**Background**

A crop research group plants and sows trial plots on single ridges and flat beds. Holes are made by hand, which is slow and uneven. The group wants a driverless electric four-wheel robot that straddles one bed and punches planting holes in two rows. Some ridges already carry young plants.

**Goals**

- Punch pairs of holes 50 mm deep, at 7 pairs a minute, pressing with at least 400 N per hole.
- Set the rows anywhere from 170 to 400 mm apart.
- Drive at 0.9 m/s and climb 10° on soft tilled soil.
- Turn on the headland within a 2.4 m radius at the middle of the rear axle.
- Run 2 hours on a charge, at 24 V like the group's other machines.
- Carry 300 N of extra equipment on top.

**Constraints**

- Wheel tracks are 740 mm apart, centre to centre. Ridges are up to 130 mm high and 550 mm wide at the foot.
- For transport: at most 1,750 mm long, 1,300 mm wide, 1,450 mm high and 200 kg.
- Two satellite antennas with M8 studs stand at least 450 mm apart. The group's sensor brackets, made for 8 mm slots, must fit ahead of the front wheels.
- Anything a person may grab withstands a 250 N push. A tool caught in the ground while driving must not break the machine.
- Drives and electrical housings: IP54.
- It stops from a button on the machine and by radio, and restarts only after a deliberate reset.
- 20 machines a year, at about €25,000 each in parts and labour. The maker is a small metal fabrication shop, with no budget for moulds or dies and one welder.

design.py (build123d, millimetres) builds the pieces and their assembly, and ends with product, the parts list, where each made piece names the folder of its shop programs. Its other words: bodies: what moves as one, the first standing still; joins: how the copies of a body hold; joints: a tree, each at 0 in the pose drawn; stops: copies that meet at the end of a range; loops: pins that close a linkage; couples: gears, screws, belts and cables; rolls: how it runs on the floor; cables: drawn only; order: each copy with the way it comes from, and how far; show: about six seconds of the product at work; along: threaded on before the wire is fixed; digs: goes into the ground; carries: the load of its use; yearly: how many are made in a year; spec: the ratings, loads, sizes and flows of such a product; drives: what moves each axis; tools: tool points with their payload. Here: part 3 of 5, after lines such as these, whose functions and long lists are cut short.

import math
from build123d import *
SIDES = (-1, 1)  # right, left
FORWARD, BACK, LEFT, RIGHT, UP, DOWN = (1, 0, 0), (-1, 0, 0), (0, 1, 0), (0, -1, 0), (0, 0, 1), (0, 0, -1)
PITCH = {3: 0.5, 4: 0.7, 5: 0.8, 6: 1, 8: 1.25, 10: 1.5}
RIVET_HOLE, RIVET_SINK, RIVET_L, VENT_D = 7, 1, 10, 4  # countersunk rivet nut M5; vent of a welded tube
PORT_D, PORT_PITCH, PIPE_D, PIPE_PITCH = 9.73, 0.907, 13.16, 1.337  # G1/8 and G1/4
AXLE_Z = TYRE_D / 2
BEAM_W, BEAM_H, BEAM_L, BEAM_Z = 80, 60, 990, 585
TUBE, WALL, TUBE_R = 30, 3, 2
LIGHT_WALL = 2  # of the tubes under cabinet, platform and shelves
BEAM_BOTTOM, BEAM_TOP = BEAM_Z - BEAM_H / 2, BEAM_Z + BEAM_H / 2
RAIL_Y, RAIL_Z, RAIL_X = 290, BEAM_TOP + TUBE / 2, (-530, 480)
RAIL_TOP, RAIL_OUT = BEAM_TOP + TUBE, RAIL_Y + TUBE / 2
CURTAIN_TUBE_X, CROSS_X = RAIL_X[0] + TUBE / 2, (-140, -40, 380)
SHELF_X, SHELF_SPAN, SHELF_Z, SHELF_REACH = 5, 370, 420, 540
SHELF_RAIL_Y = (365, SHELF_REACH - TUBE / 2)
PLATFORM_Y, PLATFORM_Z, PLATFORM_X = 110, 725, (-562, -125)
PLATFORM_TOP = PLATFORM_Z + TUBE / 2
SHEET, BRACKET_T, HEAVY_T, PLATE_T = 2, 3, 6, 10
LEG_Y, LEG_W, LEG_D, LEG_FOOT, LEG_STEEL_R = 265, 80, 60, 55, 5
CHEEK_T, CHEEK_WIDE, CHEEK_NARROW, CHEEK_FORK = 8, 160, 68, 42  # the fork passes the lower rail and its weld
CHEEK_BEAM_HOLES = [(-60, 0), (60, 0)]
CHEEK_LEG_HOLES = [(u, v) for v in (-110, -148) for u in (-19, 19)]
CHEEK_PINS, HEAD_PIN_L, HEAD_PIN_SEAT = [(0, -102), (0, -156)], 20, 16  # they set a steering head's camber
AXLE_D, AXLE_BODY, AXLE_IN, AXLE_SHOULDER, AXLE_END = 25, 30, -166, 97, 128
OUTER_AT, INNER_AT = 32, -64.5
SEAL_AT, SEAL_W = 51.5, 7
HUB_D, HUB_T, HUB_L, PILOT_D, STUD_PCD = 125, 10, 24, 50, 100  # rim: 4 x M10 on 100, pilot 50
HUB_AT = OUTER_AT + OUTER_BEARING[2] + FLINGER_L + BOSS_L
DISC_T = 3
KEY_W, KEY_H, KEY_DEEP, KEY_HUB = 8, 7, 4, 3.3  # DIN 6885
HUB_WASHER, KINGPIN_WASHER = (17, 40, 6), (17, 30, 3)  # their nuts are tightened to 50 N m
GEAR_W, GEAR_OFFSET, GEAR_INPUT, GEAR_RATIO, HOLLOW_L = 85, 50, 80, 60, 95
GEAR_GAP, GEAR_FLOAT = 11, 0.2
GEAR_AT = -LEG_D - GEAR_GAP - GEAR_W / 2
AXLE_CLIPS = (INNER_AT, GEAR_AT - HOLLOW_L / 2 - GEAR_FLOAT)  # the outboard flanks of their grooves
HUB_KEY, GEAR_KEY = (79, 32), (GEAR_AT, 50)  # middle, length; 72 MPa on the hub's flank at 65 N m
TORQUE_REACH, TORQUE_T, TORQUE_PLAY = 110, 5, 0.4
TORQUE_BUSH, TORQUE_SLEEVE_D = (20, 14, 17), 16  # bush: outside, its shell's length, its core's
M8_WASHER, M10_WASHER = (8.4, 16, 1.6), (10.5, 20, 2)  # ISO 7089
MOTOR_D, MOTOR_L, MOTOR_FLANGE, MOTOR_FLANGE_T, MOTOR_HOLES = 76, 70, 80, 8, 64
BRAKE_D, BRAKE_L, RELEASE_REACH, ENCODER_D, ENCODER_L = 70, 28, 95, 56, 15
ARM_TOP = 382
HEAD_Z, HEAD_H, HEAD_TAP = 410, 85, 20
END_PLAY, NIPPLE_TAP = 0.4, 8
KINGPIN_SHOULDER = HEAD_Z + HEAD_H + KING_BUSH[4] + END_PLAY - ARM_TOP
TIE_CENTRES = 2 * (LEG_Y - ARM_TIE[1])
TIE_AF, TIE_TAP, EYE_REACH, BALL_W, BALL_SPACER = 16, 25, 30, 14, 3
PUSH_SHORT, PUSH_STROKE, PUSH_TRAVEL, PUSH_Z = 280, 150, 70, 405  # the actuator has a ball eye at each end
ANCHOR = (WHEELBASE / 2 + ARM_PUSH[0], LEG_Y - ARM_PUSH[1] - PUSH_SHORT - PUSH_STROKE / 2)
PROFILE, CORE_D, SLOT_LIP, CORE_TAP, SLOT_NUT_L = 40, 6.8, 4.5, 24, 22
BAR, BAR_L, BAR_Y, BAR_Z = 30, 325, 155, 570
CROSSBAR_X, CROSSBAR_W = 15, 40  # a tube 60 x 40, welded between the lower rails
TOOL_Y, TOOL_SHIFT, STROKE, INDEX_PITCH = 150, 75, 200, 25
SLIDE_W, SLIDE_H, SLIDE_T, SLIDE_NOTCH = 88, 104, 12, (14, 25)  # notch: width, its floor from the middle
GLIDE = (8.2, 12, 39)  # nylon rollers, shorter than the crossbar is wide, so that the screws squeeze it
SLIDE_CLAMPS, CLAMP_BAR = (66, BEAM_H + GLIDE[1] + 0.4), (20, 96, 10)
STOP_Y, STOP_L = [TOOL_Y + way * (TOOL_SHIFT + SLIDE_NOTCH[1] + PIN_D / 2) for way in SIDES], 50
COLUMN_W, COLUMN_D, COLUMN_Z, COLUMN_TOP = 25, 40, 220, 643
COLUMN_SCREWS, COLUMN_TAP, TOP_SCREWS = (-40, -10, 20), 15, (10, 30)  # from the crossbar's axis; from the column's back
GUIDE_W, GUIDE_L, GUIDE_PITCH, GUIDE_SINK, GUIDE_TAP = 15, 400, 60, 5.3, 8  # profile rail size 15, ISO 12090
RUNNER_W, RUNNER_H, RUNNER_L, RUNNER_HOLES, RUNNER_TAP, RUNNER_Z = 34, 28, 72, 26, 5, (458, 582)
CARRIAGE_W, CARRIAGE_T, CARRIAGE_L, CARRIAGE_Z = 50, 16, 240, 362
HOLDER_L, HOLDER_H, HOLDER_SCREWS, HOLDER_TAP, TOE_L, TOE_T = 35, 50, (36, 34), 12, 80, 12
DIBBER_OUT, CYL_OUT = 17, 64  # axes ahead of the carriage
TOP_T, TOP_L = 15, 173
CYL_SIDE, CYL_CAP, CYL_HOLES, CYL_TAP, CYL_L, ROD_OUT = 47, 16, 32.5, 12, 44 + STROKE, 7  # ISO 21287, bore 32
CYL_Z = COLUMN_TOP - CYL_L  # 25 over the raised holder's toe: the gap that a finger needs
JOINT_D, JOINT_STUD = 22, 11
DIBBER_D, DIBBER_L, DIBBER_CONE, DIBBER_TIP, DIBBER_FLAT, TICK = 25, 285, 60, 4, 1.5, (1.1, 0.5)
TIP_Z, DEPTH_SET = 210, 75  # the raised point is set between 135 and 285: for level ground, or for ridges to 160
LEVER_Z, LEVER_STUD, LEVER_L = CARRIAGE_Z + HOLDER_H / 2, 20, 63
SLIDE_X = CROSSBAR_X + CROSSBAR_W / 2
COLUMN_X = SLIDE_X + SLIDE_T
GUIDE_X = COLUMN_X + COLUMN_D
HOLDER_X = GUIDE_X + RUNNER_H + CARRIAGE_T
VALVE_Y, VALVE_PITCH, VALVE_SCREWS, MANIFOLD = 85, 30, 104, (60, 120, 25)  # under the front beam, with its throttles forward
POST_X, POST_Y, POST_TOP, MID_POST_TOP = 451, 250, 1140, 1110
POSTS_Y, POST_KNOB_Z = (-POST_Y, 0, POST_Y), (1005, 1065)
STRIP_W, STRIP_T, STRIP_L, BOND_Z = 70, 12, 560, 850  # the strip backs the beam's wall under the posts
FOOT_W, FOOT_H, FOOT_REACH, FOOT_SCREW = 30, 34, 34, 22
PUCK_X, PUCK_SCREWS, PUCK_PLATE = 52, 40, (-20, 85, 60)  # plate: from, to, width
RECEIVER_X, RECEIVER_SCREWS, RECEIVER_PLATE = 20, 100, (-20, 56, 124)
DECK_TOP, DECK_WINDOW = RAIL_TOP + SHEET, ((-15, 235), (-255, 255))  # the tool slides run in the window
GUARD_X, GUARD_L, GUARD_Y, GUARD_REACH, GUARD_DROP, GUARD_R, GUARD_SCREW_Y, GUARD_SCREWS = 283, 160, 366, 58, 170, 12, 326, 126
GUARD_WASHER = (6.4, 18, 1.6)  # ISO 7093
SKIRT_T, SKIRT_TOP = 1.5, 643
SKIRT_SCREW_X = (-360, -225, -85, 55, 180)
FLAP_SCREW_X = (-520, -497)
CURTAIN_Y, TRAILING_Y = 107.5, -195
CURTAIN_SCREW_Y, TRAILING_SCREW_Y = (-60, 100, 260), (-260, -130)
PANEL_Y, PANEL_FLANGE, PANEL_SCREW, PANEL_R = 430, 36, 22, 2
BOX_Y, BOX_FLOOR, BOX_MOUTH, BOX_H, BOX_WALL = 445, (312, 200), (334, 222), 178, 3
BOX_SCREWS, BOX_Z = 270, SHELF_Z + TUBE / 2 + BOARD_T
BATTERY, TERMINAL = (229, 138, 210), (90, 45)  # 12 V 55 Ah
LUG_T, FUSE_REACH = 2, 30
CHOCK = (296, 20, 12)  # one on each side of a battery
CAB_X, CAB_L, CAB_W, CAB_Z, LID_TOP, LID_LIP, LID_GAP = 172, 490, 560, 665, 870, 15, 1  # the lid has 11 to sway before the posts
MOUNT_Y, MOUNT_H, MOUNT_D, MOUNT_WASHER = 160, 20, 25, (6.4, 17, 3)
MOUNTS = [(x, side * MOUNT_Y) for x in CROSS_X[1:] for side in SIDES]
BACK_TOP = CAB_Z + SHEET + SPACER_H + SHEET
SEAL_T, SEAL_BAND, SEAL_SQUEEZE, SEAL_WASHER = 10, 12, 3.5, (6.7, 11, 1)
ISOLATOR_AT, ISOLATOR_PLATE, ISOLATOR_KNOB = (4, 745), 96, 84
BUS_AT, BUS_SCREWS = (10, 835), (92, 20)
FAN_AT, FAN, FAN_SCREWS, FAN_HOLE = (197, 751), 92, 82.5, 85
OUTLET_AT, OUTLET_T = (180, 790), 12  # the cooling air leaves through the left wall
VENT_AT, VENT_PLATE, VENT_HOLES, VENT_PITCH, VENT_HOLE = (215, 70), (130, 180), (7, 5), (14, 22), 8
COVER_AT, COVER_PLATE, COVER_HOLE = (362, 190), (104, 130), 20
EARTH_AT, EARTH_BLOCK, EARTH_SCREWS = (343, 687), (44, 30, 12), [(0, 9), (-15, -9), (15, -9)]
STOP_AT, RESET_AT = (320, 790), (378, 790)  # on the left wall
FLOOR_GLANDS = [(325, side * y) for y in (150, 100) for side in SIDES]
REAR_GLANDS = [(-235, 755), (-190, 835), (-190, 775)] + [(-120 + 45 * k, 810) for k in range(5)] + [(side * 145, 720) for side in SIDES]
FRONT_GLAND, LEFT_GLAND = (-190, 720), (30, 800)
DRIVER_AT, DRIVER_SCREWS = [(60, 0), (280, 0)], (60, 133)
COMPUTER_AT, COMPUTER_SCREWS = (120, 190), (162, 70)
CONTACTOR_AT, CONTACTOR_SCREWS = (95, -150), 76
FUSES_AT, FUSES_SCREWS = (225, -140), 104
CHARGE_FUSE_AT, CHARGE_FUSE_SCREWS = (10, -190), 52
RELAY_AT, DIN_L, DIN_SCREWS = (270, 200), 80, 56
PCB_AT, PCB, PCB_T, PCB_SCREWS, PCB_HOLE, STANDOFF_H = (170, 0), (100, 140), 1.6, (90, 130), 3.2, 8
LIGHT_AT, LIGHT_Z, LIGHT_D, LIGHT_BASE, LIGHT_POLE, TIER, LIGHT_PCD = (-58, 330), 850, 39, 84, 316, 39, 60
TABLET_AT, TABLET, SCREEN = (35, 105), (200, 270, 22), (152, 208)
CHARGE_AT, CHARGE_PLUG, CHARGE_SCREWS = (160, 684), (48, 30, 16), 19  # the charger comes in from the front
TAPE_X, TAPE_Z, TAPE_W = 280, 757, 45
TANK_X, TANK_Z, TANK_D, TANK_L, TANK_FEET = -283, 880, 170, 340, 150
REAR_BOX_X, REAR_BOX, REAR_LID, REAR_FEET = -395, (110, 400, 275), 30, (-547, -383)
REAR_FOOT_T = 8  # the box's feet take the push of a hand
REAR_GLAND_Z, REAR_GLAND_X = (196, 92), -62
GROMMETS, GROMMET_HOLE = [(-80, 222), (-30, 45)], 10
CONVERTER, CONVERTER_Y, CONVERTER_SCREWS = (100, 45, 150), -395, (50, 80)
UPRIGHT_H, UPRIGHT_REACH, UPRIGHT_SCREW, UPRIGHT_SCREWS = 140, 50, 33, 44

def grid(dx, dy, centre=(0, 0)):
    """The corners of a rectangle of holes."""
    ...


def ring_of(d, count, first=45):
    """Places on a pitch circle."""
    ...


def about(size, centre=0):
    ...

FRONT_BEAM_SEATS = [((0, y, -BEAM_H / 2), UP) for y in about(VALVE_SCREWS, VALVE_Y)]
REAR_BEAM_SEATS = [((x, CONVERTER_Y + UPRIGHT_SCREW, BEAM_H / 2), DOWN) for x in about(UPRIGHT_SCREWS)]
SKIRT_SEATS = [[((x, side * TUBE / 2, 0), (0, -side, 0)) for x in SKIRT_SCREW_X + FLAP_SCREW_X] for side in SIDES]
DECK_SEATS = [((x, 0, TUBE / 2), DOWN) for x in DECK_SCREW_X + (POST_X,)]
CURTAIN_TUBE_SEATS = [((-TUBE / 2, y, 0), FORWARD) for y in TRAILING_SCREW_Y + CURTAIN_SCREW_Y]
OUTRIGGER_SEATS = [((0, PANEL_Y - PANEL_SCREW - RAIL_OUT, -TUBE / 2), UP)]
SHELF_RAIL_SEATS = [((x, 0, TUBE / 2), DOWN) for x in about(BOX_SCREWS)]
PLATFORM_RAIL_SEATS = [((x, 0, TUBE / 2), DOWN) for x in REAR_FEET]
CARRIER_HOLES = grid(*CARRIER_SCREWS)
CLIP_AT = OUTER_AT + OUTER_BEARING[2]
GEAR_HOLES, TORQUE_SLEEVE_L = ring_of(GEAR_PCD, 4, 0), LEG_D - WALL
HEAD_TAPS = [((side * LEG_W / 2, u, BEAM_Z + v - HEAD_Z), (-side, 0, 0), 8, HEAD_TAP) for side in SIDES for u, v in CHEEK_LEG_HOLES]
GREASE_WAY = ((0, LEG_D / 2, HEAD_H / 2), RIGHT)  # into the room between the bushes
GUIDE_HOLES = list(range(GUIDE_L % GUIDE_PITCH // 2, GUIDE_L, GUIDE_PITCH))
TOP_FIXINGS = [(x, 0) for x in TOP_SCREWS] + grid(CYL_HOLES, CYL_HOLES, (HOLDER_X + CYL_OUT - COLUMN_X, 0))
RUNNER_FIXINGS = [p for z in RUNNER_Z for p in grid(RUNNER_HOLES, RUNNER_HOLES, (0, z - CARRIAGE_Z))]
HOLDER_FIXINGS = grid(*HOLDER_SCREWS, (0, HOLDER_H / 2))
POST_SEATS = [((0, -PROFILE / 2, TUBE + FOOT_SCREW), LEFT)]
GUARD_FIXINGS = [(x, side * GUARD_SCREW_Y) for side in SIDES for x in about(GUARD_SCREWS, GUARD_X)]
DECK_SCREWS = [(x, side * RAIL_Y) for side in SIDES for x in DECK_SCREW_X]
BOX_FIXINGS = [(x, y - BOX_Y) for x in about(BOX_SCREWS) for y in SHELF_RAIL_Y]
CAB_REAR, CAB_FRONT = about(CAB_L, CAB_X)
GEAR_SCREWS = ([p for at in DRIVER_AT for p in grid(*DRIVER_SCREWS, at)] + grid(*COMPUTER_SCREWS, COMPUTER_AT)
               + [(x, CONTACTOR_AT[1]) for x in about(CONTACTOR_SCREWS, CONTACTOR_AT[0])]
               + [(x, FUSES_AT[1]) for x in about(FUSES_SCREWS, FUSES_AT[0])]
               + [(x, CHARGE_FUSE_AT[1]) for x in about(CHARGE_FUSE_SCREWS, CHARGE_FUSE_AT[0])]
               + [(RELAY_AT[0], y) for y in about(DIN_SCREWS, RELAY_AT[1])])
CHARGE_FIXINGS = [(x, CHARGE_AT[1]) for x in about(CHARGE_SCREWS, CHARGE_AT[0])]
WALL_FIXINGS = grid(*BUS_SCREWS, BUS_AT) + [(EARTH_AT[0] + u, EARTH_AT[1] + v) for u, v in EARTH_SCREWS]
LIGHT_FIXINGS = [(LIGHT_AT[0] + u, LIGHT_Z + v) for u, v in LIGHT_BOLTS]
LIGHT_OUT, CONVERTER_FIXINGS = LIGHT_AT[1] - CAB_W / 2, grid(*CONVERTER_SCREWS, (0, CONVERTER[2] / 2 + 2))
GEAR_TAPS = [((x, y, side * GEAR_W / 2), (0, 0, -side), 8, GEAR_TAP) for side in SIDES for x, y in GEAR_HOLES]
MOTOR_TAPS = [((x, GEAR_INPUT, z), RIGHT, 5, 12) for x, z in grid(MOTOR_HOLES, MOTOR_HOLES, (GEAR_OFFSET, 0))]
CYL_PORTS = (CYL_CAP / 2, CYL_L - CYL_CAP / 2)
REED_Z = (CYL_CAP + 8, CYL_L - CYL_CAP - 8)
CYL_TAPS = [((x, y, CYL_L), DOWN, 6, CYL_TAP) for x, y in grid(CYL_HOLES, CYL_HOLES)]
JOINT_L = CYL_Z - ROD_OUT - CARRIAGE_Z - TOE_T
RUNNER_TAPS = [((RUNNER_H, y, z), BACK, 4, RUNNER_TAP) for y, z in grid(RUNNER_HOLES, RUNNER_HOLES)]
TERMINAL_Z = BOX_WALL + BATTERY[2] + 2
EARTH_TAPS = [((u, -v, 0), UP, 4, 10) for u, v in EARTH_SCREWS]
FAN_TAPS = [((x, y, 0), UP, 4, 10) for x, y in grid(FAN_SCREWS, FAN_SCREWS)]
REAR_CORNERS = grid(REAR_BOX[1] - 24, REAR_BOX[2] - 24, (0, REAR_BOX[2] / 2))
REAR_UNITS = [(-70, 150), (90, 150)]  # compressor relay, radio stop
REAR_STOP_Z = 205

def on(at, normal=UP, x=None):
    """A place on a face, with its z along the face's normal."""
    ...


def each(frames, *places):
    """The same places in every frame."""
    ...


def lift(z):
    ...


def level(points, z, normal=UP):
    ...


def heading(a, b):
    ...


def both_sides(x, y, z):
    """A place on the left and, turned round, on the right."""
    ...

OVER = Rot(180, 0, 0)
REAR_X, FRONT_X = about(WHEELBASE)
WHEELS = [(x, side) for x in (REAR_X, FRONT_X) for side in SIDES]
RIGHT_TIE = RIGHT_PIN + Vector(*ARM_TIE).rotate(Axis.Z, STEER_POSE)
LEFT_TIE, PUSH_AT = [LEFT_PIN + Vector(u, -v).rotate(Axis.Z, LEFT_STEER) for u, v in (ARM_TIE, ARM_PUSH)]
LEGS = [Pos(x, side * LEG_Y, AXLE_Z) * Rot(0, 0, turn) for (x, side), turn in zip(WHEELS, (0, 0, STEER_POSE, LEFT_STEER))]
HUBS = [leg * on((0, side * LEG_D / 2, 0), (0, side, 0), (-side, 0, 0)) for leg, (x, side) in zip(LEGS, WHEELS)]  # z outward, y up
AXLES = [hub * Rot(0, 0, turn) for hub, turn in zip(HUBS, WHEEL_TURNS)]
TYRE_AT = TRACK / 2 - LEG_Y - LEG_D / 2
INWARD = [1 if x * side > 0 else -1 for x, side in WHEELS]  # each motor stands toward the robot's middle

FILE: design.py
MOTORS = [hub * Pos(hand * GEAR_OFFSET, GEAR_INPUT, GEAR_AT) * Rot(-90, 0, 0) for hub, hand in zip(HUBS, INWARD)]
CORNERS = [on((x, side * LEG_Y, BEAM_Z), (side, 0, 0), (0, side, 0)) for x, side in WHEELS]  # x outward, y up
LEG_TUBES = [leg * Rot(0, 0, 90 - 90 * side) for leg, (x, side) in zip(LEGS, WHEELS)]
TORQUE_ARMS = each(HUBS, lift(-LEG_D - GEAR_GAP) * Rot(0, 0, 90))
TORQUE_PINS = each(HUBS, Pos(0, TORQUE_REACH, -LEG_D))  # on the leg's inboard face
CHEEK_FACE = BEAM_W / 2 + CHEEK_T
HEADS = [Pos(FRONT_X, side * LEG_Y, HEAD_Z) * Rot(0, 0, 90 + 90 * side) for side in SIDES]  # each nipple looks inward
KINGPINS = each(LEGS[2:], lift(ARM_TOP - AXLE_Z))
TIE = Pos((RIGHT_TIE + LEFT_TIE) / 2 + (0, 0, ARM_TOP - PLATE_T - BALL_SPACER - BALL_W / 2)) * Rot(0, 0, heading(RIGHT_TIE, LEFT_TIE))
TIE_ENDS = [TIE * Rot(0, 0, turn) * Pos(-TIE_CENTRES / 2, 0, 0) for turn in (0, 180)]
PUSH_TURN = Rot(0, 0, heading(Vector(*ANCHOR), PUSH_AT))
PUSH_PIN = Pos(PUSH_AT.X, PUSH_AT.Y, PUSH_Z)
ANCHOR_PIN = [on((*ANCHOR, PUSH_Z), way, LEFT) for way in (BACK, FORWARD)]

TOOLS = [Pos(0, side * TOOL_Y, 0) for side in SIDES]
SLIDES = [on((SLIDE_X, side * TOOL_Y, BEAM_Z), FORWARD, LEFT) for side in SIDES]
GUIDES, TOPS = each(TOOLS, Pos(GUIDE_X, 0, COLUMN_Z)), each(TOOLS, Pos(COLUMN_X, 0, COLUMN_TOP))
HOLDERS, CYL_AXES = each(TOOLS, Pos(HOLDER_X, 0, CARRIAGE_Z)), each(TOOLS, Pos(HOLDER_X + CYL_OUT, 0, CYL_Z))
CYLINDERS = [axis * Rot(0, 0, -90 * side) for axis, side in zip(CYL_AXES, SIDES)]  # the ports look inward
DIBBERS = both_sides(HOLDER_X + DIBBER_OUT, TOOL_Y, TIP_Z)
VALVES = Pos(FRONT_X, VALVE_Y, BEAM_BOTTOM)

FEET = [on((POST_X, side * (POST_Y + PROFILE / 2), RAIL_TOP), UP, (0, side, 0)) for side in SIDES]
KNOB_FACES = [on((POST_X + way * PROFILE / 2, -POST_Y, z), (way, 0, 0), UP) for way in SIDES for z in POST_KNOB_Z]
BOND = on((POST_X + PROFILE / 2, -POST_Y, BOND_Z), FORWARD, UP)
SHELVES = both_sides(SHELF_X, BOX_Y, BOX_Z)
TERMINALS = each(SHELVES, *level([(x, TERMINAL[1]) for x in about(2 * TERMINAL[0])], TERMINAL_Z))  # minus, plus of each battery
SKIRT_Y = RAIL_OUT + SKIRT_T / 2
PANEL_Z = SHELF_Z - TUBE / 2

TANK = Pos(TANK_X, 0, TANK_Z)
TANK_MOUNTS = grid(TANK_FEET, 2 * PLATFORM_Y, (TANK_X, 0))
BUFFERS = level(MOUNTS, RAIL_TOP) + level(TANK_MOUNTS, PLATFORM_TOP)
REAR = Pos(REAR_BOX_X, 0, PLATFORM_TOP + REAR_FOOT_T)
REAR_WALL_UNITS = [REAR * on((-12, y, z), BACK, UP) for y, z in REAR_UNITS]
UPRIGHT = on((REAR_X, CONVERTER_Y, BEAM_TOP), UP, LEFT)
LIGHT = Pos(*LIGHT_AT, LIGHT_Z)


def on_wall(at, side, inside=False):
    """A place on the cabinet's right or left wall."""
    way = -side if inside else side
    return on((at[0], side * (CAB_W / 2 - SHEET * inside), at[1]), (0, way, 0), FORWARD)


FLOOR_WAYS = level(FLOOR_GLANDS, CAB_Z, DOWN)
WALL_WAYS = [on((CAB_REAR, y, z), BACK, LEFT) for y, z in REAR_GLANDS] + [on((CAB_FRONT, *FRONT_GLAND), FORWARD, LEFT), on_wall(LEFT_GLAND, 1)]
BOX_WAYS = [REAR * on((REAR_GLAND_X, 1 - REAR_BOX[1] / 2, z), RIGHT, FORWARD) for z in REAR_GLAND_Z]
STOPS = [on_wall(STOP_AT, 1), REAR * on((REAR_GLAND_X, REAR_BOX[1] / 2 - 1, REAR_STOP_Z), LEFT, FORWARD)]
BEHIND = lift(-SHEET) * OVER  # from a wall's outer face to its inner one
FAN_WALL, OUTLET_WALL = on_wall(FAN_AT, -1, inside=True), on_wall(OUTLET_AT, 1, inside=True)
GRILLES = [on_wall(FAN_AT, -1), on_wall(OUTLET_AT, 1)]
PCB_Z = BACK_TOP - SHEET + STANDOFF_H

PLACES = {
    # frame
    "Rear beam": [Pos(REAR_X, 0, BEAM_Z)],
    "Front beam": [Pos(FRONT_X, 0, BEAM_Z)],
    "Beam sleeve": [on((x - BEAM_W / 2, side * (LEG_Y + u), BEAM_Z + v), FORWARD) for x, side in WHEELS for u, v in CHEEK_BEAM_HOLES],
    "Side rail": [Pos(0, side * RAIL_Y, RAIL_Z) for side in SIDES],
    "Lower rail": [Pos(0, side * RAIL_Y, BEAM_Z) for side in SIDES],
    "Cross tube": [Pos(x, 0, RAIL_Z) for x in CROSS_X],
    "Curtain tube": [Pos(CURTAIN_TUBE_X, 0, RAIL_Z)],
    "Steering tube": [Pos(ANCHOR[0], 0, RAIL_Z)],
    "Hanger": [Pos(x, side * RAIL_Y, BEAM_BOTTOM) for side in SIDES for x in about(SHELF_SPAN, SHELF_X)],
    "Outrigger": [Pos(x, side * RAIL_OUT, SHELF_Z) * Rot(0, 0, 90 - 90 * side) for side in SIDES for x in about(SHELF_SPAN, SHELF_X)],
    "Shelf rail": [Pos(SHELF_X, side * y, SHELF_Z) for side in SIDES for y in SHELF_RAIL_Y],
    "Riser": [Pos(x, side * PLATFORM_Y, RAIL_TOP) for side in SIDES for x in (CURTAIN_TUBE_X, CROSS_X[0])],
    "Platform rail": [Pos(0, side * PLATFORM_Y, PLATFORM_Z) for side in SIDES],
    "Beam plug": [on((x, side * BEAM_L / 2, BEAM_Z), (0, side, 0), FORWARD) for x, side in WHEELS],
    "Tube plug": ([on((x, side * SHELF_REACH, SHELF_Z), (0, side, 0), FORWARD) for side in SIDES for x in about(SHELF_SPAN, SHELF_X)]
                  + [on((RAIL_X[1], side * RAIL_Y, RAIL_Z), FORWARD, LEFT) for side in SIDES]),
    # legs
    "Rear cheek": each(CORNERS[:2], *[lift(z) for z in about(BEAM_W + CHEEK_T)]),
    "Front cheek": each(CORNERS[2:], *[lift(z) for z in about(BEAM_W + CHEEK_T)]),
    "Cheek bolt": [on((x + math.copysign(CHEEK_FACE, x), side * (LEG_Y + u), BEAM_Z + v), (x, 0, 0), UP) for x, side in WHEELS
                   for u, v in CHEEK_BEAM_HOLES],
    "Leg bolt": [on((REAR_X - CHEEK_FACE, side * LEG_Y + u, BEAM_Z + v), BACK, UP) for side in SIDES for u, v in CHEEK_LEG_HOLES],
    "Head screw": [on((FRONT_X + way * CHEEK_FACE, side * LEG_Y + u, BEAM_Z + v), (way, 0, 0), UP) for side in SIDES for way in SIDES
                   for u, v in CHEEK_LEG_HOLES],
    "Head pin": [on((FRONT_X + way * CHEEK_FACE, side * LEG_Y + u, BEAM_Z + v), (-way, 0, 0), UP) for side in SIDES for way in SIDES
                 for u, v in CHEEK_PINS],
    "Rear leg": LEG_TUBES[:2],
    "Front leg": LEG_TUBES[2:],
    # wheel drives
    "Hub carrier": HUBS,
    "Carrier screw": each(HUBS, *level(CARRIER_HOLES, -WALL, DOWN)),
    "Axle": AXLES,
    "Wheel bearing inner ring": each(AXLES, lift(OUTER_AT)),
    "Wheel bearing outer ring": each(HUBS, lift(OUTER_AT)),
    "Floating bearing inner ring": each(AXLES, lift(INNER_AT)),
    "Floating bearing outer ring": each(HUBS, lift(INNER_AT)),
    "Circlip": each(HUBS, lift(CLIP_AT)),
    "Axle clip": each(AXLES, *[lift(z) * OVER for z in AXLE_CLIPS]),
    "Shaft seal": each(HUBS, lift(SEAL_AT)),
    "Flinger": each(AXLES, lift(CLIP_AT)),
    "Hub key": each(AXLES, on((0, AXLE_D / 2 - KEY_DEEP, HUB_KEY[0]), LEFT, UP)),
    "Gear key": each(AXLES, on((0, AXLE_D / 2 - KEY_DEEP, GEAR_KEY[0]), LEFT, UP)),
    "Hub": each(AXLES, lift(HUB_AT) * Rot(0, 0, 90)),
    "Wheel stud": each(AXLES, *level(ring_of(STUD_PCD, 4), HUB_AT, DOWN)),
    "Hub washer": each(AXLES, lift(HUB_AT + HUB_L)),
    "Hub nut": each(AXLES, lift(HUB_AT + HUB_L + HUB_WASHER[2])),
    "Rim": each(AXLES, lift(TYRE_AT)),
    "Tyre": [axle * lift(TYRE_AT) * Rot(90 + 90 * side, 0, 0) for axle, (x, side) in zip(AXLES, WHEELS)],
    "Tyre valve": each(AXLES, lift(TYRE_AT)),
    "Wheel nut": each(AXLES, *level(ring_of(STUD_PCD, 4), HUB_AT + HUB_T + DISC_T)),
    "Gearbox": [hub * lift(GEAR_AT) * Rot(0, 90 - 90 * hand, 0) for hub, hand in zip(HUBS, INWARD)],
    "Output wheel": each(AXLES, lift(GEAR_AT)),
    "Input pinion": MOTORS,
    "Torque arm": TORQUE_ARMS,
    "Arm screw": each(TORQUE_ARMS, *level(GEAR_HOLES, TORQUE_T)),
    "Bush shell": each(TORQUE_PINS, lift(-(TORQUE_BUSH[1] + TORQUE_BUSH[2]) / 2)),
    "Bush rubber": each(TORQUE_PINS, lift(-(TORQUE_BUSH[1] + TORQUE_BUSH[2]) / 2)),
    "Bush core": each(TORQUE_PINS, lift(-TORQUE_BUSH[2])),
    "Torque sleeve": TORQUE_PINS,
    "Torque bolt": each(TORQUE_PINS, lift(-TORQUE_BUSH[2]) * OVER),
    "Torque washer": each(TORQUE_PINS, lift(LEG_D)),
    "Torque nut": each(TORQUE_PINS, lift(LEG_D + M8_WASHER[2])),
    "Motor stator": MOTORS,
    "Motor rotor": MOTORS,
    "Motor brake": [motor * lift(MOTOR_L) * Rot(0, 0, 90 + 90 * hand) for motor, hand in zip(MOTORS, INWARD)],  # levers toward the robot's ends
    "Motor encoder": each(MOTORS, lift(MOTOR_L + BRAKE_L)),
    "Motor screw": each(MOTORS, *level(grid(MOTOR_HOLES, MOTOR_HOLES), MOTOR_FLANGE_T)),
    # steering
    "Steering arm": [pin * lift(-PLATE_T / 2) * Rot(90 + 90 * side, 0, 0) for pin, side in zip(KINGPINS, SIDES)],
    "Kingpin": KINGPINS,
    "Steering head": HEADS,
    "Grease nipple": each(HEADS, on(GREASE_WAY[0], LEFT, FORWARD)),
    "Kingpin bush": each(HEADS, OVER, lift(HEAD_H)),
    "Kingpin washer": each(KINGPINS, lift(KINGPIN_SHOULDER)),
    "Kingpin nut": each(KINGPINS, lift(KINGPIN_SHOULDER + KINGPIN_WASHER[2])),

    "Tie rod": [TIE * on((0, 0, 0), FORWARD, LEFT)],
    "Rod end": TIE_ENDS[:1],
    "Rod end ball": TIE_ENDS[:1],
    "Jam nut": each(TIE_ENDS[:1], on((EYE_REACH, 0, 0), BACK, LEFT)),
    "Left-hand rod end": TIE_ENDS[1:],
    "Left-hand ball": TIE_ENDS[1:],
    "Left-hand jam nut": each(TIE_ENDS[1:], on((EYE_REACH, 0, 0), BACK, LEFT)),
    "Ball spacer": each(TIE_ENDS, lift(BALL_W / 2)),
    "Tie bolt": each(TIE_ENDS, lift(BALL_W / 2 + BALL_SPACER + PLATE_T)),
    "Tie nut": each(TIE_ENDS, lift(-BALL_W / 2) * OVER),
    "Actuator bracket": [Pos(*ANCHOR, PUSH_Z)],
    "Steering actuator": [Pos(*ANCHOR, PUSH_Z) * PUSH_TURN],
    "Actuator rod": [PUSH_PIN * PUSH_TURN],
    "Actuator ball": [ANCHOR_PIN[0], PUSH_PIN],
    "Anchor spacer": each(ANCHOR_PIN, lift(TUBE / 2 - WALL) * OVER),
    "Anchor washer": each(ANCHOR_PIN, lift(TUBE / 2)),
    "Anchor bolt": each(ANCHOR_PIN[:1], lift(TUBE / 2 + M10_WASHER[2])),
    "Anchor nut": each(ANCHOR_PIN[1:], lift(TUBE / 2 + M10_WASHER[2])),
    "Push spacer": [PUSH_PIN * lift(ARM_TOP - PUSH_Z)],
    "Push bolt": [PUSH_PIN * lift(BALL_W / 2)],
    "Push nut": [PUSH_PIN * lift(ARM_TOP - PLATE_T - PUSH_Z) * OVER],
    # tool slides
    "Crossbar": [Pos(CROSSBAR_X, 0, BEAM_Z)],
    "Stop pin": [on((SLIDE_X - CROSSBAR_W, side * y, BEAM_Z), FORWARD) for y in STOP_Y for side in SIDES],
    "Slide plate": SLIDES,
    "Slide roller": each(SLIDES, *level(grid(*SLIDE_CLAMPS), -(CROSSBAR_W + GLIDE[2]) / 2)),
    "Clamp bar": each(SLIDES, *[Pos(x, 0, -CROSSBAR_W) for x in about(SLIDE_CLAMPS[0])]),
    "Slide screw": each(SLIDES, *level(grid(*SLIDE_CLAMPS), SLIDE_T)),
    "Column": each(TOOLS, Pos(COLUMN_X, 0, COLUMN_Z)),
    "Column screw": each(SLIDES, *level([(0, y) for y in COLUMN_SCREWS], 0, DOWN)),
    "Guide rail": GUIDES,
    "Guide screw": each(GUIDES, *[on((GUIDE_W - GUIDE_SINK, 0, z), FORWARD) for z in GUIDE_HOLES]),
    "Runner block": each(TOOLS, *[Pos(GUIDE_X, 0, z) for z in RUNNER_Z]),
    "Carriage": HOLDERS,
    "Runner screw": each(HOLDERS, *[on((0, y, z), FORWARD) for y, z in RUNNER_FIXINGS]),
    "Tool holder": HOLDERS,
    "Holder screw": each(HOLDERS, *[on((-CARRIAGE_T, y, z), BACK) for y, z in HOLDER_FIXINGS]),
    "Floating joint": each(HOLDERS, Pos(CYL_OUT, 0, TOE_T)),
    "Top plate": TOPS,
    "Top screw": each(TOPS, *level(TOP_FIXINGS, TOP_T)),
    "Air cylinder": CYLINDERS,
    "Piston rod": CYLINDERS,
    "Air elbow": each(CYLINDERS, *[on((CYL_SIDE / 2, 0, z), FORWARD, way) for z, way in zip(CYL_PORTS, (UP, DOWN))]),
    "Reed switch": each(CYL_AXES, *[lift(z) for z in REED_Z]),
    "Dibber": DIBBERS,
    "Clamp lever": [dibber * on((0, DIBBER_D / 2 - DIBBER_FLAT + LEVER_STUD, LEVER_Z - TIP_Z), LEFT, (-side, 0, 0))
                    for dibber, side in zip(DIBBERS, SIDES)],
    "Valve block": [VALVES],
    "Right valve coil": [VALVES * Pos(0, -VALVE_PITCH)],
    "Left valve coil": [VALVES],
    "Dump valve coil": [VALVES * Pos(0, VALVE_PITCH)],
    "Valve screw": each([VALVES], *level([(0, y) for y in about(VALVE_SCREWS)], -MANIFOLD[2], DOWN)),
    # posts and bars
    "Post": [Pos(POST_X, side * POST_Y, BEAM_TOP) * Rot(0, 0, 90 + 90 * side) for side in SIDES],
    "Middle post": [Pos(POST_X, 0, BEAM_TOP)],
    "Post strip": [Pos(FRONT_X, 0, BEAM_TOP - WALL)],
    "Post screw": level([(POST_X, y) for y in POSTS_Y], BEAM_TOP - WALL - STRIP_T, DOWN),
    "Post foot": FEET,
    "Foot screw": each(FEET, on((BRACKET_T, 0, FOOT_SCREW), FORWARD), Pos(RAIL_Y - POST_Y - PROFILE / 2, 0, BRACKET_T)),
    "Forward bar": [on((FRONT_X + BEAM_W / 2, side * BAR_Y, BAR_Z), FORWARD, LEFT) for side in SIDES],
    "Bar screw": [on((FRONT_X + BEAM_W / 2 - WALL, side * BAR_Y, BAR_Z), BACK) for side in SIDES],
    "Post cap": [Pos(POST_X, -POST_Y, POST_TOP)],
    "Antenna plate": [Pos(POST_X, POST_Y, POST_TOP)],
    "Receiver plate": [Pos(POST_X, 0, MID_POST_TOP)],
    "Plate screw": [Pos(POST_X, 0, MID_POST_TOP + BRACKET_T)],
    "Stub antenna": level([(POST_X, side * POST_Y) for side in SIDES], POST_TOP + BRACKET_T),
    "Flat antenna": [Pos(POST_X + PUCK_X, POST_Y, POST_TOP + BRACKET_T)],
    "Satellite receiver": [Pos(POST_X + RECEIVER_X, 0, MID_POST_TOP + BRACKET_T)],
    "Sensor screw": (level([(POST_X + PUCK_X, y) for y in about(PUCK_SCREWS, POST_Y)], POST_TOP, DOWN)
                     + level([(POST_X + RECEIVER_X, y) for y in about(RECEIVER_SCREWS)], MID_POST_TOP, DOWN)),
    "Post knob": KNOB_FACES,
    "Knob nut": each(KNOB_FACES + [BOND], lift(-SLOT_LIP)),
    "Bond screw": [BOND],
    "Tape": [Pos(TAPE_X, -CAB_W / 2, TAPE_Z)],
    # deck, skirts and panels
    "Deck": [lift(RAIL_TOP)],
    "Deck screw": level(DECK_SCREWS, DECK_TOP),
    "Clinch nut": level(GUARD_FIXINGS, RAIL_TOP, DOWN),
    "Front guard": [on((GUARD_X, side * GUARD_Y, DECK_TOP + SHEET), DOWN, (0, -side, 0)) for side in SIDES],
    "Guard washer": level(GUARD_FIXINGS[::2], DECK_TOP + SHEET),
    "Guard screw": level(GUARD_FIXINGS[::2], DECK_TOP + SHEET + GUARD_WASHER[2]),
    "Guard knob": level(GUARD_FIXINGS[1::2], DECK_TOP + SHEET),
    "Side skirt": [on((0, side * SKIRT_Y, 0), RIGHT, FORWARD) for side in SIDES],
    "Side flap": [on((0, -SKIRT_Y, 0), RIGHT, FORWARD)],
    "Rear curtain": [Pos(RAIL_X[0], CURTAIN_Y, SKIRT_TOP)],
    "Trailing flap": [Pos(RAIL_X[0], TRAILING_Y, SKIRT_TOP)],
    "Skirt screw": ([on((x, side * (RAIL_OUT + SKIRT_T), RAIL_Z), (0, side, 0))
                     for side, xs in zip(SIDES, (FLAP_SCREW_X + SKIRT_SCREW_X, SKIRT_SCREW_X)) for x in xs]
                    + [on((RAIL_X[0] - SKIRT_T, y, RAIL_Z), BACK) for y in TRAILING_SCREW_Y + CURTAIN_SCREW_Y]),
    "Right panel": [Pos(0, -PANEL_Y, PANEL_Z)],
    "Left panel": [Pos(0, PANEL_Y, PANEL_Z)],
    "Panel screw": level([(x, side * (PANEL_Y - PANEL_SCREW)) for side in SIDES for x in about(SHELF_SPAN, SHELF_X)], PANEL_Z - SHEET, DOWN),
    # batteries
    "Shelf": SHELVES,
    "Battery box": SHELVES,
    "Battery chock": each(SHELVES, *[Pos(0, y - BOX_Y, BOX_WALL) for y in SHELF_RAIL_Y]),
    "Box screw": each(SHELVES, *level(BOX_FIXINGS, BOX_WALL + CHOCK[2])),
    "Battery": SHELVES,
    "Battery strap": SHELVES,
    "Main fuse": [TERMINALS[1], TERMINALS[3] * Rot(0, 0, -90)],
    "Battery lug": [TERMINALS[0] * Rot(0, 0, -30), TERMINALS[2] * Rot(0, 0, 180)],
    "Terminal screw": each(TERMINALS, lift(LUG_T)),
    "Battery lid": SHELVES,
    # cabinet
    "Mount foot": BUFFERS,
    "Mount rubber": BUFFERS,
    "Mount stud": each(BUFFERS, lift(MOUNT_H - 2)),
    "Mount washer": each(BUFFERS, lift(-LIGHT_WALL) * OVER),
    "Mount screw": each(BUFFERS, lift(-LIGHT_WALL - MOUNT_WASHER[2]) * OVER),
    "Cabinet": [Pos(CAB_X, 0, CAB_Z)],
    "Corner seal": [Pos(CAB_X + u * CAB_L / 2, v * CAB_W / 2, CAB_Z) * Rot(0, 0, 90 * k) for k, (u, v) in enumerate(((-1, -1), (1, -1), (1, 1), (-1, 1)))],
    "Spacer": level(MOUNTS, CAB_Z + SHEET),
    "Back plate": [Pos(CAB_X, 0, BACK_TOP)],
    "Lid pillar": level(MOUNTS, BACK_TOP),
    "Lid": [Pos(CAB_X, 0, LID_TOP) * OVER],
    "Lid seal": [Pos(CAB_X, 0, LID_TOP - SHEET)],
    "Lid washer": level(MOUNTS, LID_TOP),
    "Lid screw": level(MOUNTS, LID_TOP + SEAL_WASHER[2]),
    "Vent plate": [Pos(*VENT_AT, LID_TOP)],
    "Cover plate": [Pos(*COVER_AT, LID_TOP)],
    "Cable gland": FLOOR_WAYS + WALL_WAYS + BOX_WAYS,
    "Gland nut": each(FLOOR_WAYS + WALL_WAYS + BOX_WAYS, BEHIND),
    "Motor driver": level(DRIVER_AT, BACK_TOP),
    "Computer": level([COMPUTER_AT], BACK_TOP),
    "Contactor": level([CONTACTOR_AT], BACK_TOP),
    "Fuse block": level([FUSES_AT], BACK_TOP),
    "Charge fuse": level([CHARGE_FUSE_AT], BACK_TOP),
    "Gear nut": level(GEAR_SCREWS, BACK_TOP - SHEET, DOWN),
    "Gear screw": level(GEAR_SCREWS[:-2], BACK_TOP + 3),
    "DIN rail": level([RELAY_AT], BACK_TOP),
    "Rail screw": level(GEAR_SCREWS[-2:], BACK_TOP + 1),
    "Safety relay": level([RELAY_AT], BACK_TOP),
    "Standoff": level(grid(*PCB_SCREWS, PCB_AT), BACK_TOP - SHEET),
    "IO board": level([PCB_AT], PCB_Z),
    "Board screw": level(grid(*PCB_SCREWS, PCB_AT), PCB_Z + PCB_T),
    "Bus bar": [on_wall(BUS_AT, -1, inside=True)],
    "Earth block": [on_wall(EARTH_AT, -1, inside=True)],
    "Fan frame": [FAN_WALL],
    "Fan rotor": [FAN_WALL],
    "Fan mat": [FAN_WALL],
    "Outlet frame": [OUTLET_WALL],
    "Outlet mat": [OUTLET_WALL],
    "Fan grille": GRILLES,
    "Fan screw": each(GRILLES, *level(grid(FAN_SCREWS, FAN_SCREWS), SHEET)),
    "Wall screw": [on_wall(p, -1) for p in WALL_FIXINGS],
    "Isolator plate": [on_wall(ISOLATOR_AT, -1)],
    "Isolator knob": [on_wall(ISOLATOR_AT, -1)],
    "Isolator contacts": [on_wall(ISOLATOR_AT, -1, inside=True)],
    "Charging plug": [on_wall(CHARGE_AT, -1)],
    "Plug cap": [on_wall(CHARGE_AT, -1)],
    "Plug nut": [on_wall(p, -1, inside=True) for p in CHARGE_FIXINGS],
    "Plug screw": [on_wall(p, -1) * lift(CHARGE_PLUG[2]) for p in CHARGE_FIXINGS],
    "Stop button": STOPS,
    "Stop contacts": each(STOPS, BEHIND),
    "Reset button": [on_wall(RESET_AT, 1)],
    "Reset contacts": [on_wall(RESET_AT, 1, inside=True)],
    "Light bracket": [on((LIGHT_AT[0], CAB_W / 2, LIGHT_Z), DOWN, LEFT)],
    "Light bolt": [on_wall(p, 1) * lift(HEAVY_T) for p in LIGHT_FIXINGS],
    "Light nut": [on_wall(p, 1, inside=True) for p in LIGHT_FIXINGS],
    "Light bush": [LIGHT],
    "Light pole": [LIGHT],
    "Green tier": [LIGHT * lift(LIGHT_POLE)],
    "Amber tier": [LIGHT * lift(LIGHT_POLE + TIER)],
    "Red tier": [LIGHT * lift(LIGHT_POLE + 2 * TIER)],
    "Light cap": [LIGHT * lift(LIGHT_POLE + 3 * TIER)],
    "Light screw": each([LIGHT], *level([(x, 0) for x in about(LIGHT_PCD)], -HEAVY_T, DOWN)),
    "Tablet": [Pos(*TABLET_AT, LID_TOP)],
    "Tablet screen": [Pos(*TABLET_AT, LID_TOP)],
    # rear platform
    **{name: [TANK] for name in ("Air receiver", "Pump", "Pump head", "Intake filter", "Air cross", "Pressure switch", "Regulator", "Regulator knob",
                                 "Gauge", "Drain cock")},
    "Tank nut": level(TANK_MOUNTS, PLATFORM_TOP + MOUNT_H + 3),
    "Rear box": [REAR],
    "Rear box screw": level([(x, side * PLATFORM_Y) for x in REAR_FEET for side in SIDES], PLATFORM_TOP + REAR_FOOT_T),
    "Grommet": [REAR * on((x, 1 - REAR_BOX[1] / 2, z), RIGHT, FORWARD) for x, z in GROMMETS],
    "Rear lid": [REAR * Pos(-REAR_BOX[0], 0, 0)],
    "Rear lid screw": [REAR * on((-REAR_BOX[0] - 10, y, z), BACK) for y, z in REAR_CORNERS],
    "Compressor relay": REAR_WALL_UNITS[:1],
    "Radio stop": REAR_WALL_UNITS[1:],
    "Unit screw": each(REAR_WALL_UNITS, *level([(x, 0) for x in about(84)], 3)),
    "Converter upright": [UPRIGHT],
    "Upright screw": each([UPRIGHT], *level([(UPRIGHT_SCREW, y) for y in about(UPRIGHT_SCREWS)], HEAVY_T)),
    "Converter": [Pos(REAR_X, CONVERTER_Y, BEAM_TOP + 2)],
    "Converter screw": each([UPRIGHT], *[on((HEAVY_T, y, z), FORWARD) for y, z in CONVERTER_FIXINGS]),
}
for bolt, nut in (("Cheek bolt", "Cheek nut"), ("Leg bolt", "Leg nut")):
    PLACES[nut] = each(PLACES[bolt], lift(-2 * CHEEK_FACE) * OVER)
SEATS = {"Rear beam": [REAR_BEAM_SEATS], "Front beam": [FRONT_BEAM_SEATS], "Curtain tube": [CURTAIN_TUBE_SEATS], "Outrigger": [OUTRIGGER_SEATS] * 4,
         "Shelf rail": [SHELF_RAIL_SEATS] * 4, "Platform rail": [PLATFORM_RAIL_SEATS] * 2, "Post": [POST_SEATS] * 2,
         "Side rail": [SKIRT_SEATS[0] + DECK_SEATS, SKIRT_SEATS[1][:len(SKIRT_SCREW_X)] + DECK_SEATS]}
RIVETED = [(f"{name}-{k + 1}", PLACES[name][k] * on(*seat) * OVER) for name, rows in SEATS.items() for k, row in enumerate(rows) for seat in row]
PLACES["Rivet nut"] = [place for tube, place in RIVETED]


# ---------------------------------------------------------------- what the pieces are
ALU, EXTRUDED, SHEET_ALU, STEEL = "aluminium 6061-T6", "aluminium 6063-T6", "aluminium 5052-H32", "structural steel S355"
BARE, WHITE, GREY, BLACK = "aluminium", "#dfe3e8 paint", "#b4b3b0 paint", "#1f2022 paint"
WHITE_PLASTIC, BLACK_PLASTIC, CAST = "#e4e8ee plastic", "#242528 plastic", "#9a9da0 paint"


def thread(male, at, along, d, length, pitch=None):
    return {"male": male, "d": d, "pitch": pitch or PITCH[d], "from": list(at), "to": [a + b * length for a, b in zip(at, along)]}


def taps(holes, pitch=None):
    return [thread(False, *hole, pitch) for hole in holes]


def made(material, finish, *names, folder=None, **more):
    return {name: {"folder": folder or name.lower().replace(" ", "_"), "material": material, "finish": finish, **more} for name in names}


def standard(size, *names):
    return {name: {"bought": size} for name in names}


def flange_screws(length, *names):
    return bought(f"flanged button screw ISO 7380-2, M5 x {length}, with locking patch",
                  *[(name, "steel", "zinc steel", round(0.9 + 0.13 * length, 1), thread(True, (0, 0, 0), DOWN, 5, length)) for name in names])


def bought(size, *parts):
    """A unit, each of its parts given as name, material, finish, grams and threads."""
    return {name: {"bought": size, "material": material, "finish": finish, "grams": grams, **({"threads": threads} if threads else {})}
            for name, material, finish, grams, *threads in parts}


PIECES = {
    **made(ALU, BARE, "Rear beam", "Front beam", "Beam sleeve", "Side rail", "Lower rail", "Cross tube", "Curtain tube", "Steering tube", "Hanger",
           "Outrigger", "Shelf rail", "Riser", "Platform rail", "Crossbar", "Actuator bracket", "Rear leg", "Post strip"),
    **made(ALU, BARE, "Steering head", threads=taps(HEAD_TAPS + [(*GREASE_WAY, 6, NIPPLE_TAP)])),
    **made(EXTRUDED, BARE, "Post", "Middle post"),
    **made(EXTRUDED, WHITE, "Forward bar"),
    **made(ALU, BLACK, "Rear cheek", folder="cheek"),
    **made(ALU, GREY, "Front cheek", folder="cheek"),
    **made(ALU, BARE, "Hub carrier", "Torque arm", "Torque sleeve", "Tie rod", "Lid pillar"),
    **made(ALU, BARE, "Slide plate", "Column", "Top plate", "Carriage", "Tool holder"),
    **made(STEEL, "zinc steel", "Clamp bar"),
    **made(STEEL, GREY, "Front leg", "Steering arm", "Kingpin"),
    **made("steel C45", "blackened steel", "Axle", "Dibber"),
    **made("steel C45", "zinc steel", "Hub"),
    **made("stainless steel 303", "stainless steel", "Flinger"),
    **made(SHEET_ALU, BARE, "Post cap", "Antenna plate", "Receiver plate", "Back plate", "Converter upright"),
    **made(SHEET_ALU, BLACK, "Post foot", "Light bracket"),
    **made(SHEET_ALU, WHITE, "Deck", "Cabinet", "Lid", "Vent plate", "Cover plate", "Fan grille"),
    **made("PP", WHITE_PLASTIC, "Side skirt", "Side flap", "Rear curtain", "Trailing flap", "Front guard", "Right panel", "Left panel"),
    **made("plywood", "beech", "Shelf", "Battery chock"),
    **made("foam", "black foam", "Lid seal"),
    **made("FR4", "green", "IO board"),

    # Screws that have no lock nut or patch are set with thread-locking adhesive, but for those of the tools' settings.
    **standard("ISO4762 M10x55", "Push bolt"),
    **standard("ISO4762 M10x50", "Anchor bolt"),
    **standard("ISO4762 M10x40", "Tie bolt"),
    **standard("ISO4762 M10x30", "Wheel stud"),
    **standard("ISO4762 M8x110", "Cheek bolt", "Leg bolt"),
    **standard("ISO4762 M8x90", "Torque bolt"),
    **standard("ISO4762 M8x60", "Slide screw"),  # a long key reaches it from the front, past carriage and cylinder
    **standard("ISO4762 M8x35", "Post screw"),
    **standard("ISO4762 M8x25", "Head screw", "Bar screw"),
    **standard("ISO4762 M8x16", "Carrier screw"),
    **standard("ISO4762 M6x25", "Holder screw"),
    **standard("ISO4762 M6x12", "Terminal screw"),
    **standard("ISO4762 M6x10", "Mount screw"),
    **standard("ISO4762 M5x35", "Valve screw"),
    **standard("ISO4762 M5x16", "Motor screw", "Light bolt"),
    **standard("ISO4762 M4x20", "Rear lid screw", "Plug screw", "Runner screw"),
    **standard("ISO4762 M4x16", "Guide screw"),
    **standard("ISO4762 M3x6", "Board screw"),
    **standard("ISO10642 M8x25", "Column screw"),
    **standard("ISO10642 M6x25", "Top screw"),
    **standard("ISO7380 M8x20", "Plate screw"),
    **standard("ISO7380 M8x16", "Arm screw"),
    **standard("ISO7380 M6x16", "Lid screw"),
    **standard("ISO7380 M6x12", "Guard screw"),
    **standard("ISO7380 M4x16", "Light screw"),
    **standard("ISO7380 M4x12", "Fan screw", "Converter screw"),
    **standard("ISO7380 M4x10", "Sensor screw", "Wall screw", "Unit screw"),
    **standard("ISO7380 M4x8", "Gear screw"),
    **standard("ISO7380 M4x6", "Rail screw"),
    **flange_screws(40, "Box screw"),
    **flange_screws(20, "Rear box screw"),
    **flange_screws(16, "Upright screw"),
    **flange_screws(14, "Foot screw", "Deck screw", "Skirt screw", "Panel screw"),
    **flange_screws(10, "Bond screw"),
    **standard("ISO10511 M16x1.5", "Hub nut", "Kingpin nut"),
    **standard("ISO7040 M10", "Wheel nut", "Tie nut", "Anchor nut", "Push nut"),
    **standard("ISO7040 M8", "Cheek nut", "Leg nut", "Torque nut"),
    **standard("ISO7040 M6", "Tank nut"),
    **standard("ISO7040 M5", "Light nut"),
    **standard("ISO4035 M10", "Jam nut"),
    **standard("ISO7089 M16", "Kingpin washer"),
    **standard("ISO7089 M10", "Anchor washer"),
    **standard("ISO7089 M8", "Torque washer"),
    **standard("ISO2338 6x50", "Stop pin"),
    **standard("ISO2338 6x20", "Head pin"),
    **standard("CLINCH M6", "Clinch nut"),
    **standard("CLINCH M4", "Gear nut", "Plug nut"),
    **standard("STANDOFF M3x8", "Standoff"),
    **standard("BEARING 6205", "Wheel bearing inner ring", "Wheel bearing outer ring"),
    **standard("BEARING 6005", "Floating bearing inner ring", "Floating bearing outer ring"),

    **bought("tube end plug for tube 80 x 60 x 3, ribbed", ("Beam plug", "LDPE", BLACK_PLASTIC, 26)),
    **bought("tube end plug for tube 30 x 30 x 3, ribbed", ("Tube plug", "LDPE", BLACK_PLASTIC, 5)),
    **bought("countersunk rivet nut M5, knurled, for walls of 1.5 to 3.5",
             ("Rivet nut", "steel", "zinc steel", 1.6, thread(False, (0, 0, -4.5), DOWN, 5, RIVET_L - 4.5))),
    **bought("heavy washer DIN 7349, 6.4 x 17 x 3", ("Mount washer", "steel", "zinc steel", 4.6)),
    **bought("large or penny washer ISO7093 M6, 18 x 1.6, zinc steel", ("Guard washer", "steel", "zinc steel", 2.8)),
    **bought("sealing washer M6, steel with a nitrile lip", ("Lid washer", "steel", "zinc steel", 0.4)),
    **bought("grease nipple M6, DIN 71412 A, straight", ("Grease nipple", "steel", "zinc steel", 3.1, thread(True, (0, 0, 0), DOWN, 6, 5.5))),
    **bought("shaft circlip DIN 471 25 x 1.2, groove 23.9 x 1.3", ("Axle clip", "spring steel", "blackened steel", 1.8)),
    **bought("bore circlip DIN 472 52 x 2, groove 55 x 2.15", ("Circlip", "spring steel", "blackened steel", 8.8)),
    **bought("rotary shaft seal 30 x 52 x 7, type AS, nbr", ("Shaft seal", "rubber NBR", "black rubber", 16)),
    **bought("parallel key DIN6885 A 8 x 7 x 32, steel C45", ("Hub key", "steel C45", "steel", 13)),
    **bought("parallel key DIN6885 A 8 x 7 x 50, steel C45", ("Gear key", "steel C45", "steel", 21)),
    **bought("heavy washer DIN 7349, 17 x 40 x 6", ("Hub washer", "steel", "zinc steel", 48)),
    **bought("wheel 4.00-8, tubeless tractor tread on a steel rim 2.50 x 8, 4 x M10 on 100, 250 kg",
             ("Rim", "steel", "#a9adb5 paint", 2000), ("Tyre", "rubber", "#4b4943 rubber", 2800), ("Tyre valve", "rubber", "black rubber", 10)),
    **bought("hypoid gearbox size 50, two stages, 60:1, efficiency 0.85, back-drivable, hollow shaft 25, 130 N m",
             ("Gearbox", "aluminium A380", CAST, 2300, *taps(GEAR_TAPS + MOTOR_TAPS)),
             ("Output wheel", "steel", "steel", 1450), ("Input pinion", "steel", "steel", 350)),
    **bought("rubber-metal bush 8 x 20 x 14, core 17 long", ("Bush shell", "steel", "zinc steel", 6.6), ("Bush rubber", "rubber", "black rubber", 2.3),
             ("Bush core", "steel", "zinc steel", 8)),
    **bought("brushless motor 24 V 250 W, 3000 rpm, 0.8 N m, with spring brake 1 N m, latching hand release and encoder of 500 lines",
             ("Motor stator", "steel", BLACK, 1150), ("Motor rotor", "steel", "steel", 520), ("Motor brake", "steel", "zinc steel", 380),
             ("Motor encoder", "PC", BLACK_PLASTIC, 40)),
    **bought("flanged composite bush 25 x 28 x 21.5, flange 35", ("Kingpin bush", "steel with bronze and PTFE lining", "tin-plated steel", 24)),
    **bought("rod end ISO 12240-4, male M10, bore 10, 14 kN",
             ("Rod end", "steel", "zinc steel", 37, thread(True, (48, 0, 0), BACK, 10, 29)), ("Rod end ball", "bearing steel", "chrome", 17)),
    **bought("rod end ISO 12240-4, male M10 left-hand, bore 10, 14 kN",
             ("Left-hand rod end", "steel", "zinc steel", 37, {**thread(True, (48, 0, 0), BACK, 10, 29), "hand": "left"}),
             ("Left-hand ball", "bearing steel", "chrome", 17)),
    **bought("thin nut DIN 439 M10, left-hand",
             ("Left-hand jam nut", "steel", "zinc steel", 5.6, {**thread(False, (0, 0, 0), UP, 10, 5), "hand": "left"})),
    **bought("rod end spacer 10.2 x 14 x 3", ("Ball spacer", "steel", "zinc steel", 1.7)),
    **bought("conical rod end spacer 10.2 x 22 x 5", ("Anchor spacer", "steel", "zinc steel", 8)),
    **bought("conical rod end spacer 10.2 x 20 x 16", ("Push spacer", "steel", "zinc steel", 26)),
    **bought("linear actuator 24 V 60 W, stroke 150, 750 N, 25 mm/s, self-locking, with ball eyes 10, potentiometer and end switches",
             ("Steering actuator", "aluminium", CAST, 950), ("Actuator rod", "stainless steel", "stainless steel", 220),
             ("Actuator ball", "bearing steel", "chrome", 17)),
    **bought("nylon spacer 8.2 x 12 x 39", ("Slide roller", "PA6", WHITE_PLASTIC, 2.7)),
    **bought("T-slot nut for profile, slot 8, M5, steel", ("Knob nut", "steel", "zinc steel", 12, thread(False, (0, 0, 1.2), DOWN, 5, 7.6))),
    **bought("profile rail size 15, ISO 12090, 400 long, hard-chromed", ("Guide rail", "bearing steel", "chrome", 580)),
    **bought("runner block size 15, 11.4 kN, with double seals and steel scrapers", ("Runner block", "bearing steel", "steel", 190, *taps(RUNNER_TAPS))),
    **bought("compact air cylinder ISO 21287, bore 32, stroke 200, inside thread M8, magnetic piston, rod scraper, 483 N at 6 bar",
             ("Air cylinder", "aluminium", BARE, 690, *taps(CYL_TAPS), *taps([((CYL_SIDE / 2, 0, z), BACK, PORT_D, 8) for z in CYL_PORTS], PORT_PITCH)),
             ("Piston rod", "stainless steel", "stainless steel", 210, thread(False, (0, 0, -ROD_OUT), UP, 8, 14))),
    **bought("short floating joint M8, two studs, 1 mm and 5 degrees of play",
             ("Floating joint", "steel", "zinc steel", 45, thread(True, (0, 0, 0), DOWN, 8, JOINT_STUD),
              thread(True, (0, 0, JOINT_L), UP, 8, JOINT_STUD))),
    **bought("adjustable clamping lever M8 x 20, lever 63 mm, zinc, 2.8 kN",
             ("Clamp lever", "zinc", BLACK, 81, thread(True, (0, 0, 0), DOWN, 8, LEVER_STUD))),
    **bought("push-in elbow G1/8, 6 mm tube, swivelling, 10 bar",
             ("Air elbow", "brass", "nickel", 12, thread(True, (0, 0, 0), DOWN, PORT_D, 6, PORT_PITCH))),
    **bought("reed switch 24 V 0.1 A for a cylinder's slot, with clamp screw", ("Reed switch", "PA6", BLACK_PLASTIC, 6)),
    **bought("valve manifold, 0.8 MPa: a 3/2 dump and soft-start valve and two 5/2 valves, each 24 V 2 W with spring return; throttles, "
             "a regulator for the return strokes and sensor sockets",
             ("Valve block", "aluminium", BARE, 680), ("Right valve coil", "PA6", BLACK_PLASTIC, 45), ("Left valve coil", "PA6", BLACK_PLASTIC, 45),
             ("Dump valve coil", "PA6", BLACK_PLASTIC, 45)),
    **bought("helical satellite antenna 27 x 62, 5 V 0.2 W, stud M8",
             ("Stub antenna", "ABS", BLACK_PLASTIC, 35, thread(True, (0, 0, 0), DOWN, 8, 18))),
    **bought("flat radio antenna, passive, with brass inserts",
             ("Flat antenna", "ABS", "#5f7396 plastic", 60, *taps([((0, y, 0), UP, 4, 8) for y in about(PUCK_SCREWS)]))),
    **bought("satellite receiver 12 V 3 W for two antennas, with correction radio",
             ("Satellite receiver", "aluminium", "#66748c paint", 380, *taps([((0, y, 0), UP, 4, 8) for y in about(RECEIVER_SCREWS)]))),
    **bought("star knob 25, M5x10 stud, DIN 6336", ("Post knob", "PA6", BLACK_PLASTIC, 7, thread(True, (0, 0, 0), DOWN, 5, 10))),
    **bought("star knob 50, M6x12 stud", ("Guard knob", "PA6", "#3c3d40 plastic", 36, thread(True, (0, 0, 0), DOWN, 6, 12))),
    **bought("cloth adhesive tape, 45 wide", ("Tape", "fabric", "black fabric", 5)),
    **bought("battery box, group 24, base", ("Battery box", "PP", BLACK_PLASTIC, 700)),
    **bought("battery box, group 24, snap-on lid", ("Battery lid", "PP", "#303134 plastic", 520)),
    **bought("sealed lead battery 12 V 55 Ah, terminals M6",
             ("Battery", "ABS", "dark grey plastic", 17000, *taps([((x, TERMINAL[1], TERMINAL_Z), DOWN, 6, 14) for x in about(2 * TERMINAL[0])]))),
    **bought("lashing strap 25 mm with cam buckle", ("Battery strap", "webbing", "black fabric", 55)),
    **bought("battery-post fuse 80 A 58 V in its holder, with output stud and lug", ("Main fuse", "ceramic", "red plastic", 35)),
    **bought("crimp lug 16 mm2, M6", ("Battery lug", "copper", "tin", 8)),
    **bought("anti-vibration mount 25 x 20, M6 stud and tapped hole",
             ("Mount foot", "steel", "zinc steel", 8.4, thread(False, (0, 0, 0), UP, 6, 6)), ("Mount rubber", "rubber", "black rubber", 8.8),
             ("Mount stud", "steel", "zinc steel", 11.3, thread(True, (0, 0, 2), UP, 6, 18))),
    **bought("aluminium spacer 6.4 x 12 x 6", ("Spacer", "aluminium", BARE, 1.3)),
    **bought("polyurethane seam sealant", ("Corner seal", "rubber", "#dfe3e8 rubber", 9)),
    **bought("nylon cable gland M20 x 1.5 with locknut and insert for its cable, IP68",
             ("Cable gland", "PA6", BLACK_PLASTIC, 12.8, thread(True, (0, 0, 0), DOWN, 20, 8, 1.5)),
             ("Gland nut", "PA6", BLACK_PLASTIC, 2, thread(False, (0, 0, 0), UP, 20, 6, 1.5))),
    **bought("brushless motor driver 24 V, two channels of 30 A, brake outputs, encoder, enable and safe-torque-off inputs, CAN",
             ("Motor driver", "aluminium", BLACK, 340)),
    **bought("fanless computer 12 V 25 W with CAN, RS-232 and radio", ("Computer", "aluminium", BLACK, 950)),
    **bought("DC contactor 100 A, coil 24 V 4 W, with mirror contact and precharge resistor", ("Contactor", "PA6", BLACK_PLASTIC, 350)),
    **bought("blade fuse 20 A 32 V in a holder with screw terminals", ("Charge fuse", "PA6", BLACK_PLASTIC, 25)),
    **bought("fuse block, six blade fuses to 30 A, with return terminals", ("Fuse block", "PA6", BLACK_PLASTIC, 140)),
    **bought("DIN rail 35 x 7.5, 80 long", ("DIN rail", "steel", "zinc steel", 28)),
    **bought("safety relay 24 V 2 W, two channels, monitored reset, four contacts of 6 A", ("Safety relay", "PA6", "yellow plastic", 180)),
    **bought("bus bar 150 A, four studs", ("Bus bar", "PA6", BLACK_PLASTIC, 130, *taps([((x, y, 0), UP, 4, 10) for x, y in grid(*BUS_SCREWS)]))),
    **bought("earthing block for cable screens", ("Earth block", "aluminium", "tin", 42, *taps(EARTH_TAPS))),
    **bought("filter fan 92 mm, 24 V 2 W, 20 m3/h through two G3 mats, IP54",
             ("Fan frame", "PBT", BLACK_PLASTIC, 70, *taps(FAN_TAPS)), ("Fan rotor", "PBT", BLACK_PLASTIC, 45), ("Fan mat", "felt", "black felt", 3)),
    **bought("outlet filter 92 mm with G3 mat, IP54", ("Outlet frame", "PBT", BLACK_PLASTIC, 35, *taps(FAN_TAPS)),
             ("Outlet mat", "felt", "black felt", 3)),

    **bought("isolator switch 80 A 48 V DC, lockable, for a 22 mm hole",
             ("Isolator plate", "PA6", "#e8b01e plastic", 70, thread(True, (0, 0, 0), DOWN, 22, 14, 1.5)),
             ("Isolator knob", "PA6", "#a8262a plastic", 60),
             ("Isolator contacts", "PA6", "grey plastic", 220, thread(False, (0, 0, 0), UP, 22, 14, 1.5))),
    **bought("emergency stop button for a 22 mm hole, 2 NC contacts, 24 V 6 A",
             ("Stop button", "PA6", "red plastic", 35, thread(True, (0, 0, 0), DOWN, 22, 14, 1.5)),
             ("Stop contacts", "PA6", "grey plastic", 40, thread(False, (0, 0, 0), UP, 22, 14, 1.5))),
    **bought("industrial push button 22 mm, momentary, flush, 1 NO, 24 V, IP65",
             ("Reset button", "PA6", "blue plastic", 20, thread(True, (0, 0, 0), DOWN, 22, 14, 1.5)),
             ("Reset contacts", "PA6", "grey plastic", 25, thread(False, (0, 0, 0), UP, 22, 14, 1.5))),
    **bought("stack light 40 mm on a pole, three LED tiers, 24 V 3 W",
             ("Light pole", "ABS", BLACK_PLASTIC, 260, *taps([((x, 0, 0), UP, 4, 12) for x in about(LIGHT_PCD)])),
             ("Green tier", "PC", "#14d796 plastic", 30),
             ("Amber tier", "PC", "#ee5a1e plastic", 30), ("Red tier", "PC", "#cf2434 plastic", 30), ("Light cap", "ABS", "#4a4248 plastic", 12)),
    **bought("rugged tablet 10 inch with handle and its own battery", ("Tablet", "PC", "#2b2c33 plastic", 1000),
             ("Tablet screen", "glass", "#6488bd plastic", 150)),
    **bought("compressor 24 V 300 W, 0.8 MPa, on a 6 l receiver",
             ("Air receiver", "steel", BLACK, 4300, thread(False, (50, -125, 90), DOWN, PIPE_D, 12, PIPE_PITCH)),
             ("Pump", "aluminium", "#35363a paint", 3400),
             ("Pump head", "aluminium", "#6e6a68 paint", 550), ("Intake filter", "PP", BLACK_PLASTIC, 30), ("Drain cock", "brass", "brass", 25)),
    **bought("pressure switch 0.65 to 0.8 MPa on a brass cross G1/4 with relief valve",
             ("Air cross", "brass", "brass", 180, thread(True, (50, -125, 90), DOWN, PIPE_D, 10, PIPE_PITCH),
              thread(True, (-12, -125, 128), BACK, PIPE_D, 10, PIPE_PITCH)),
             ("Pressure switch", "PA6", "#33363e plastic", 240)),
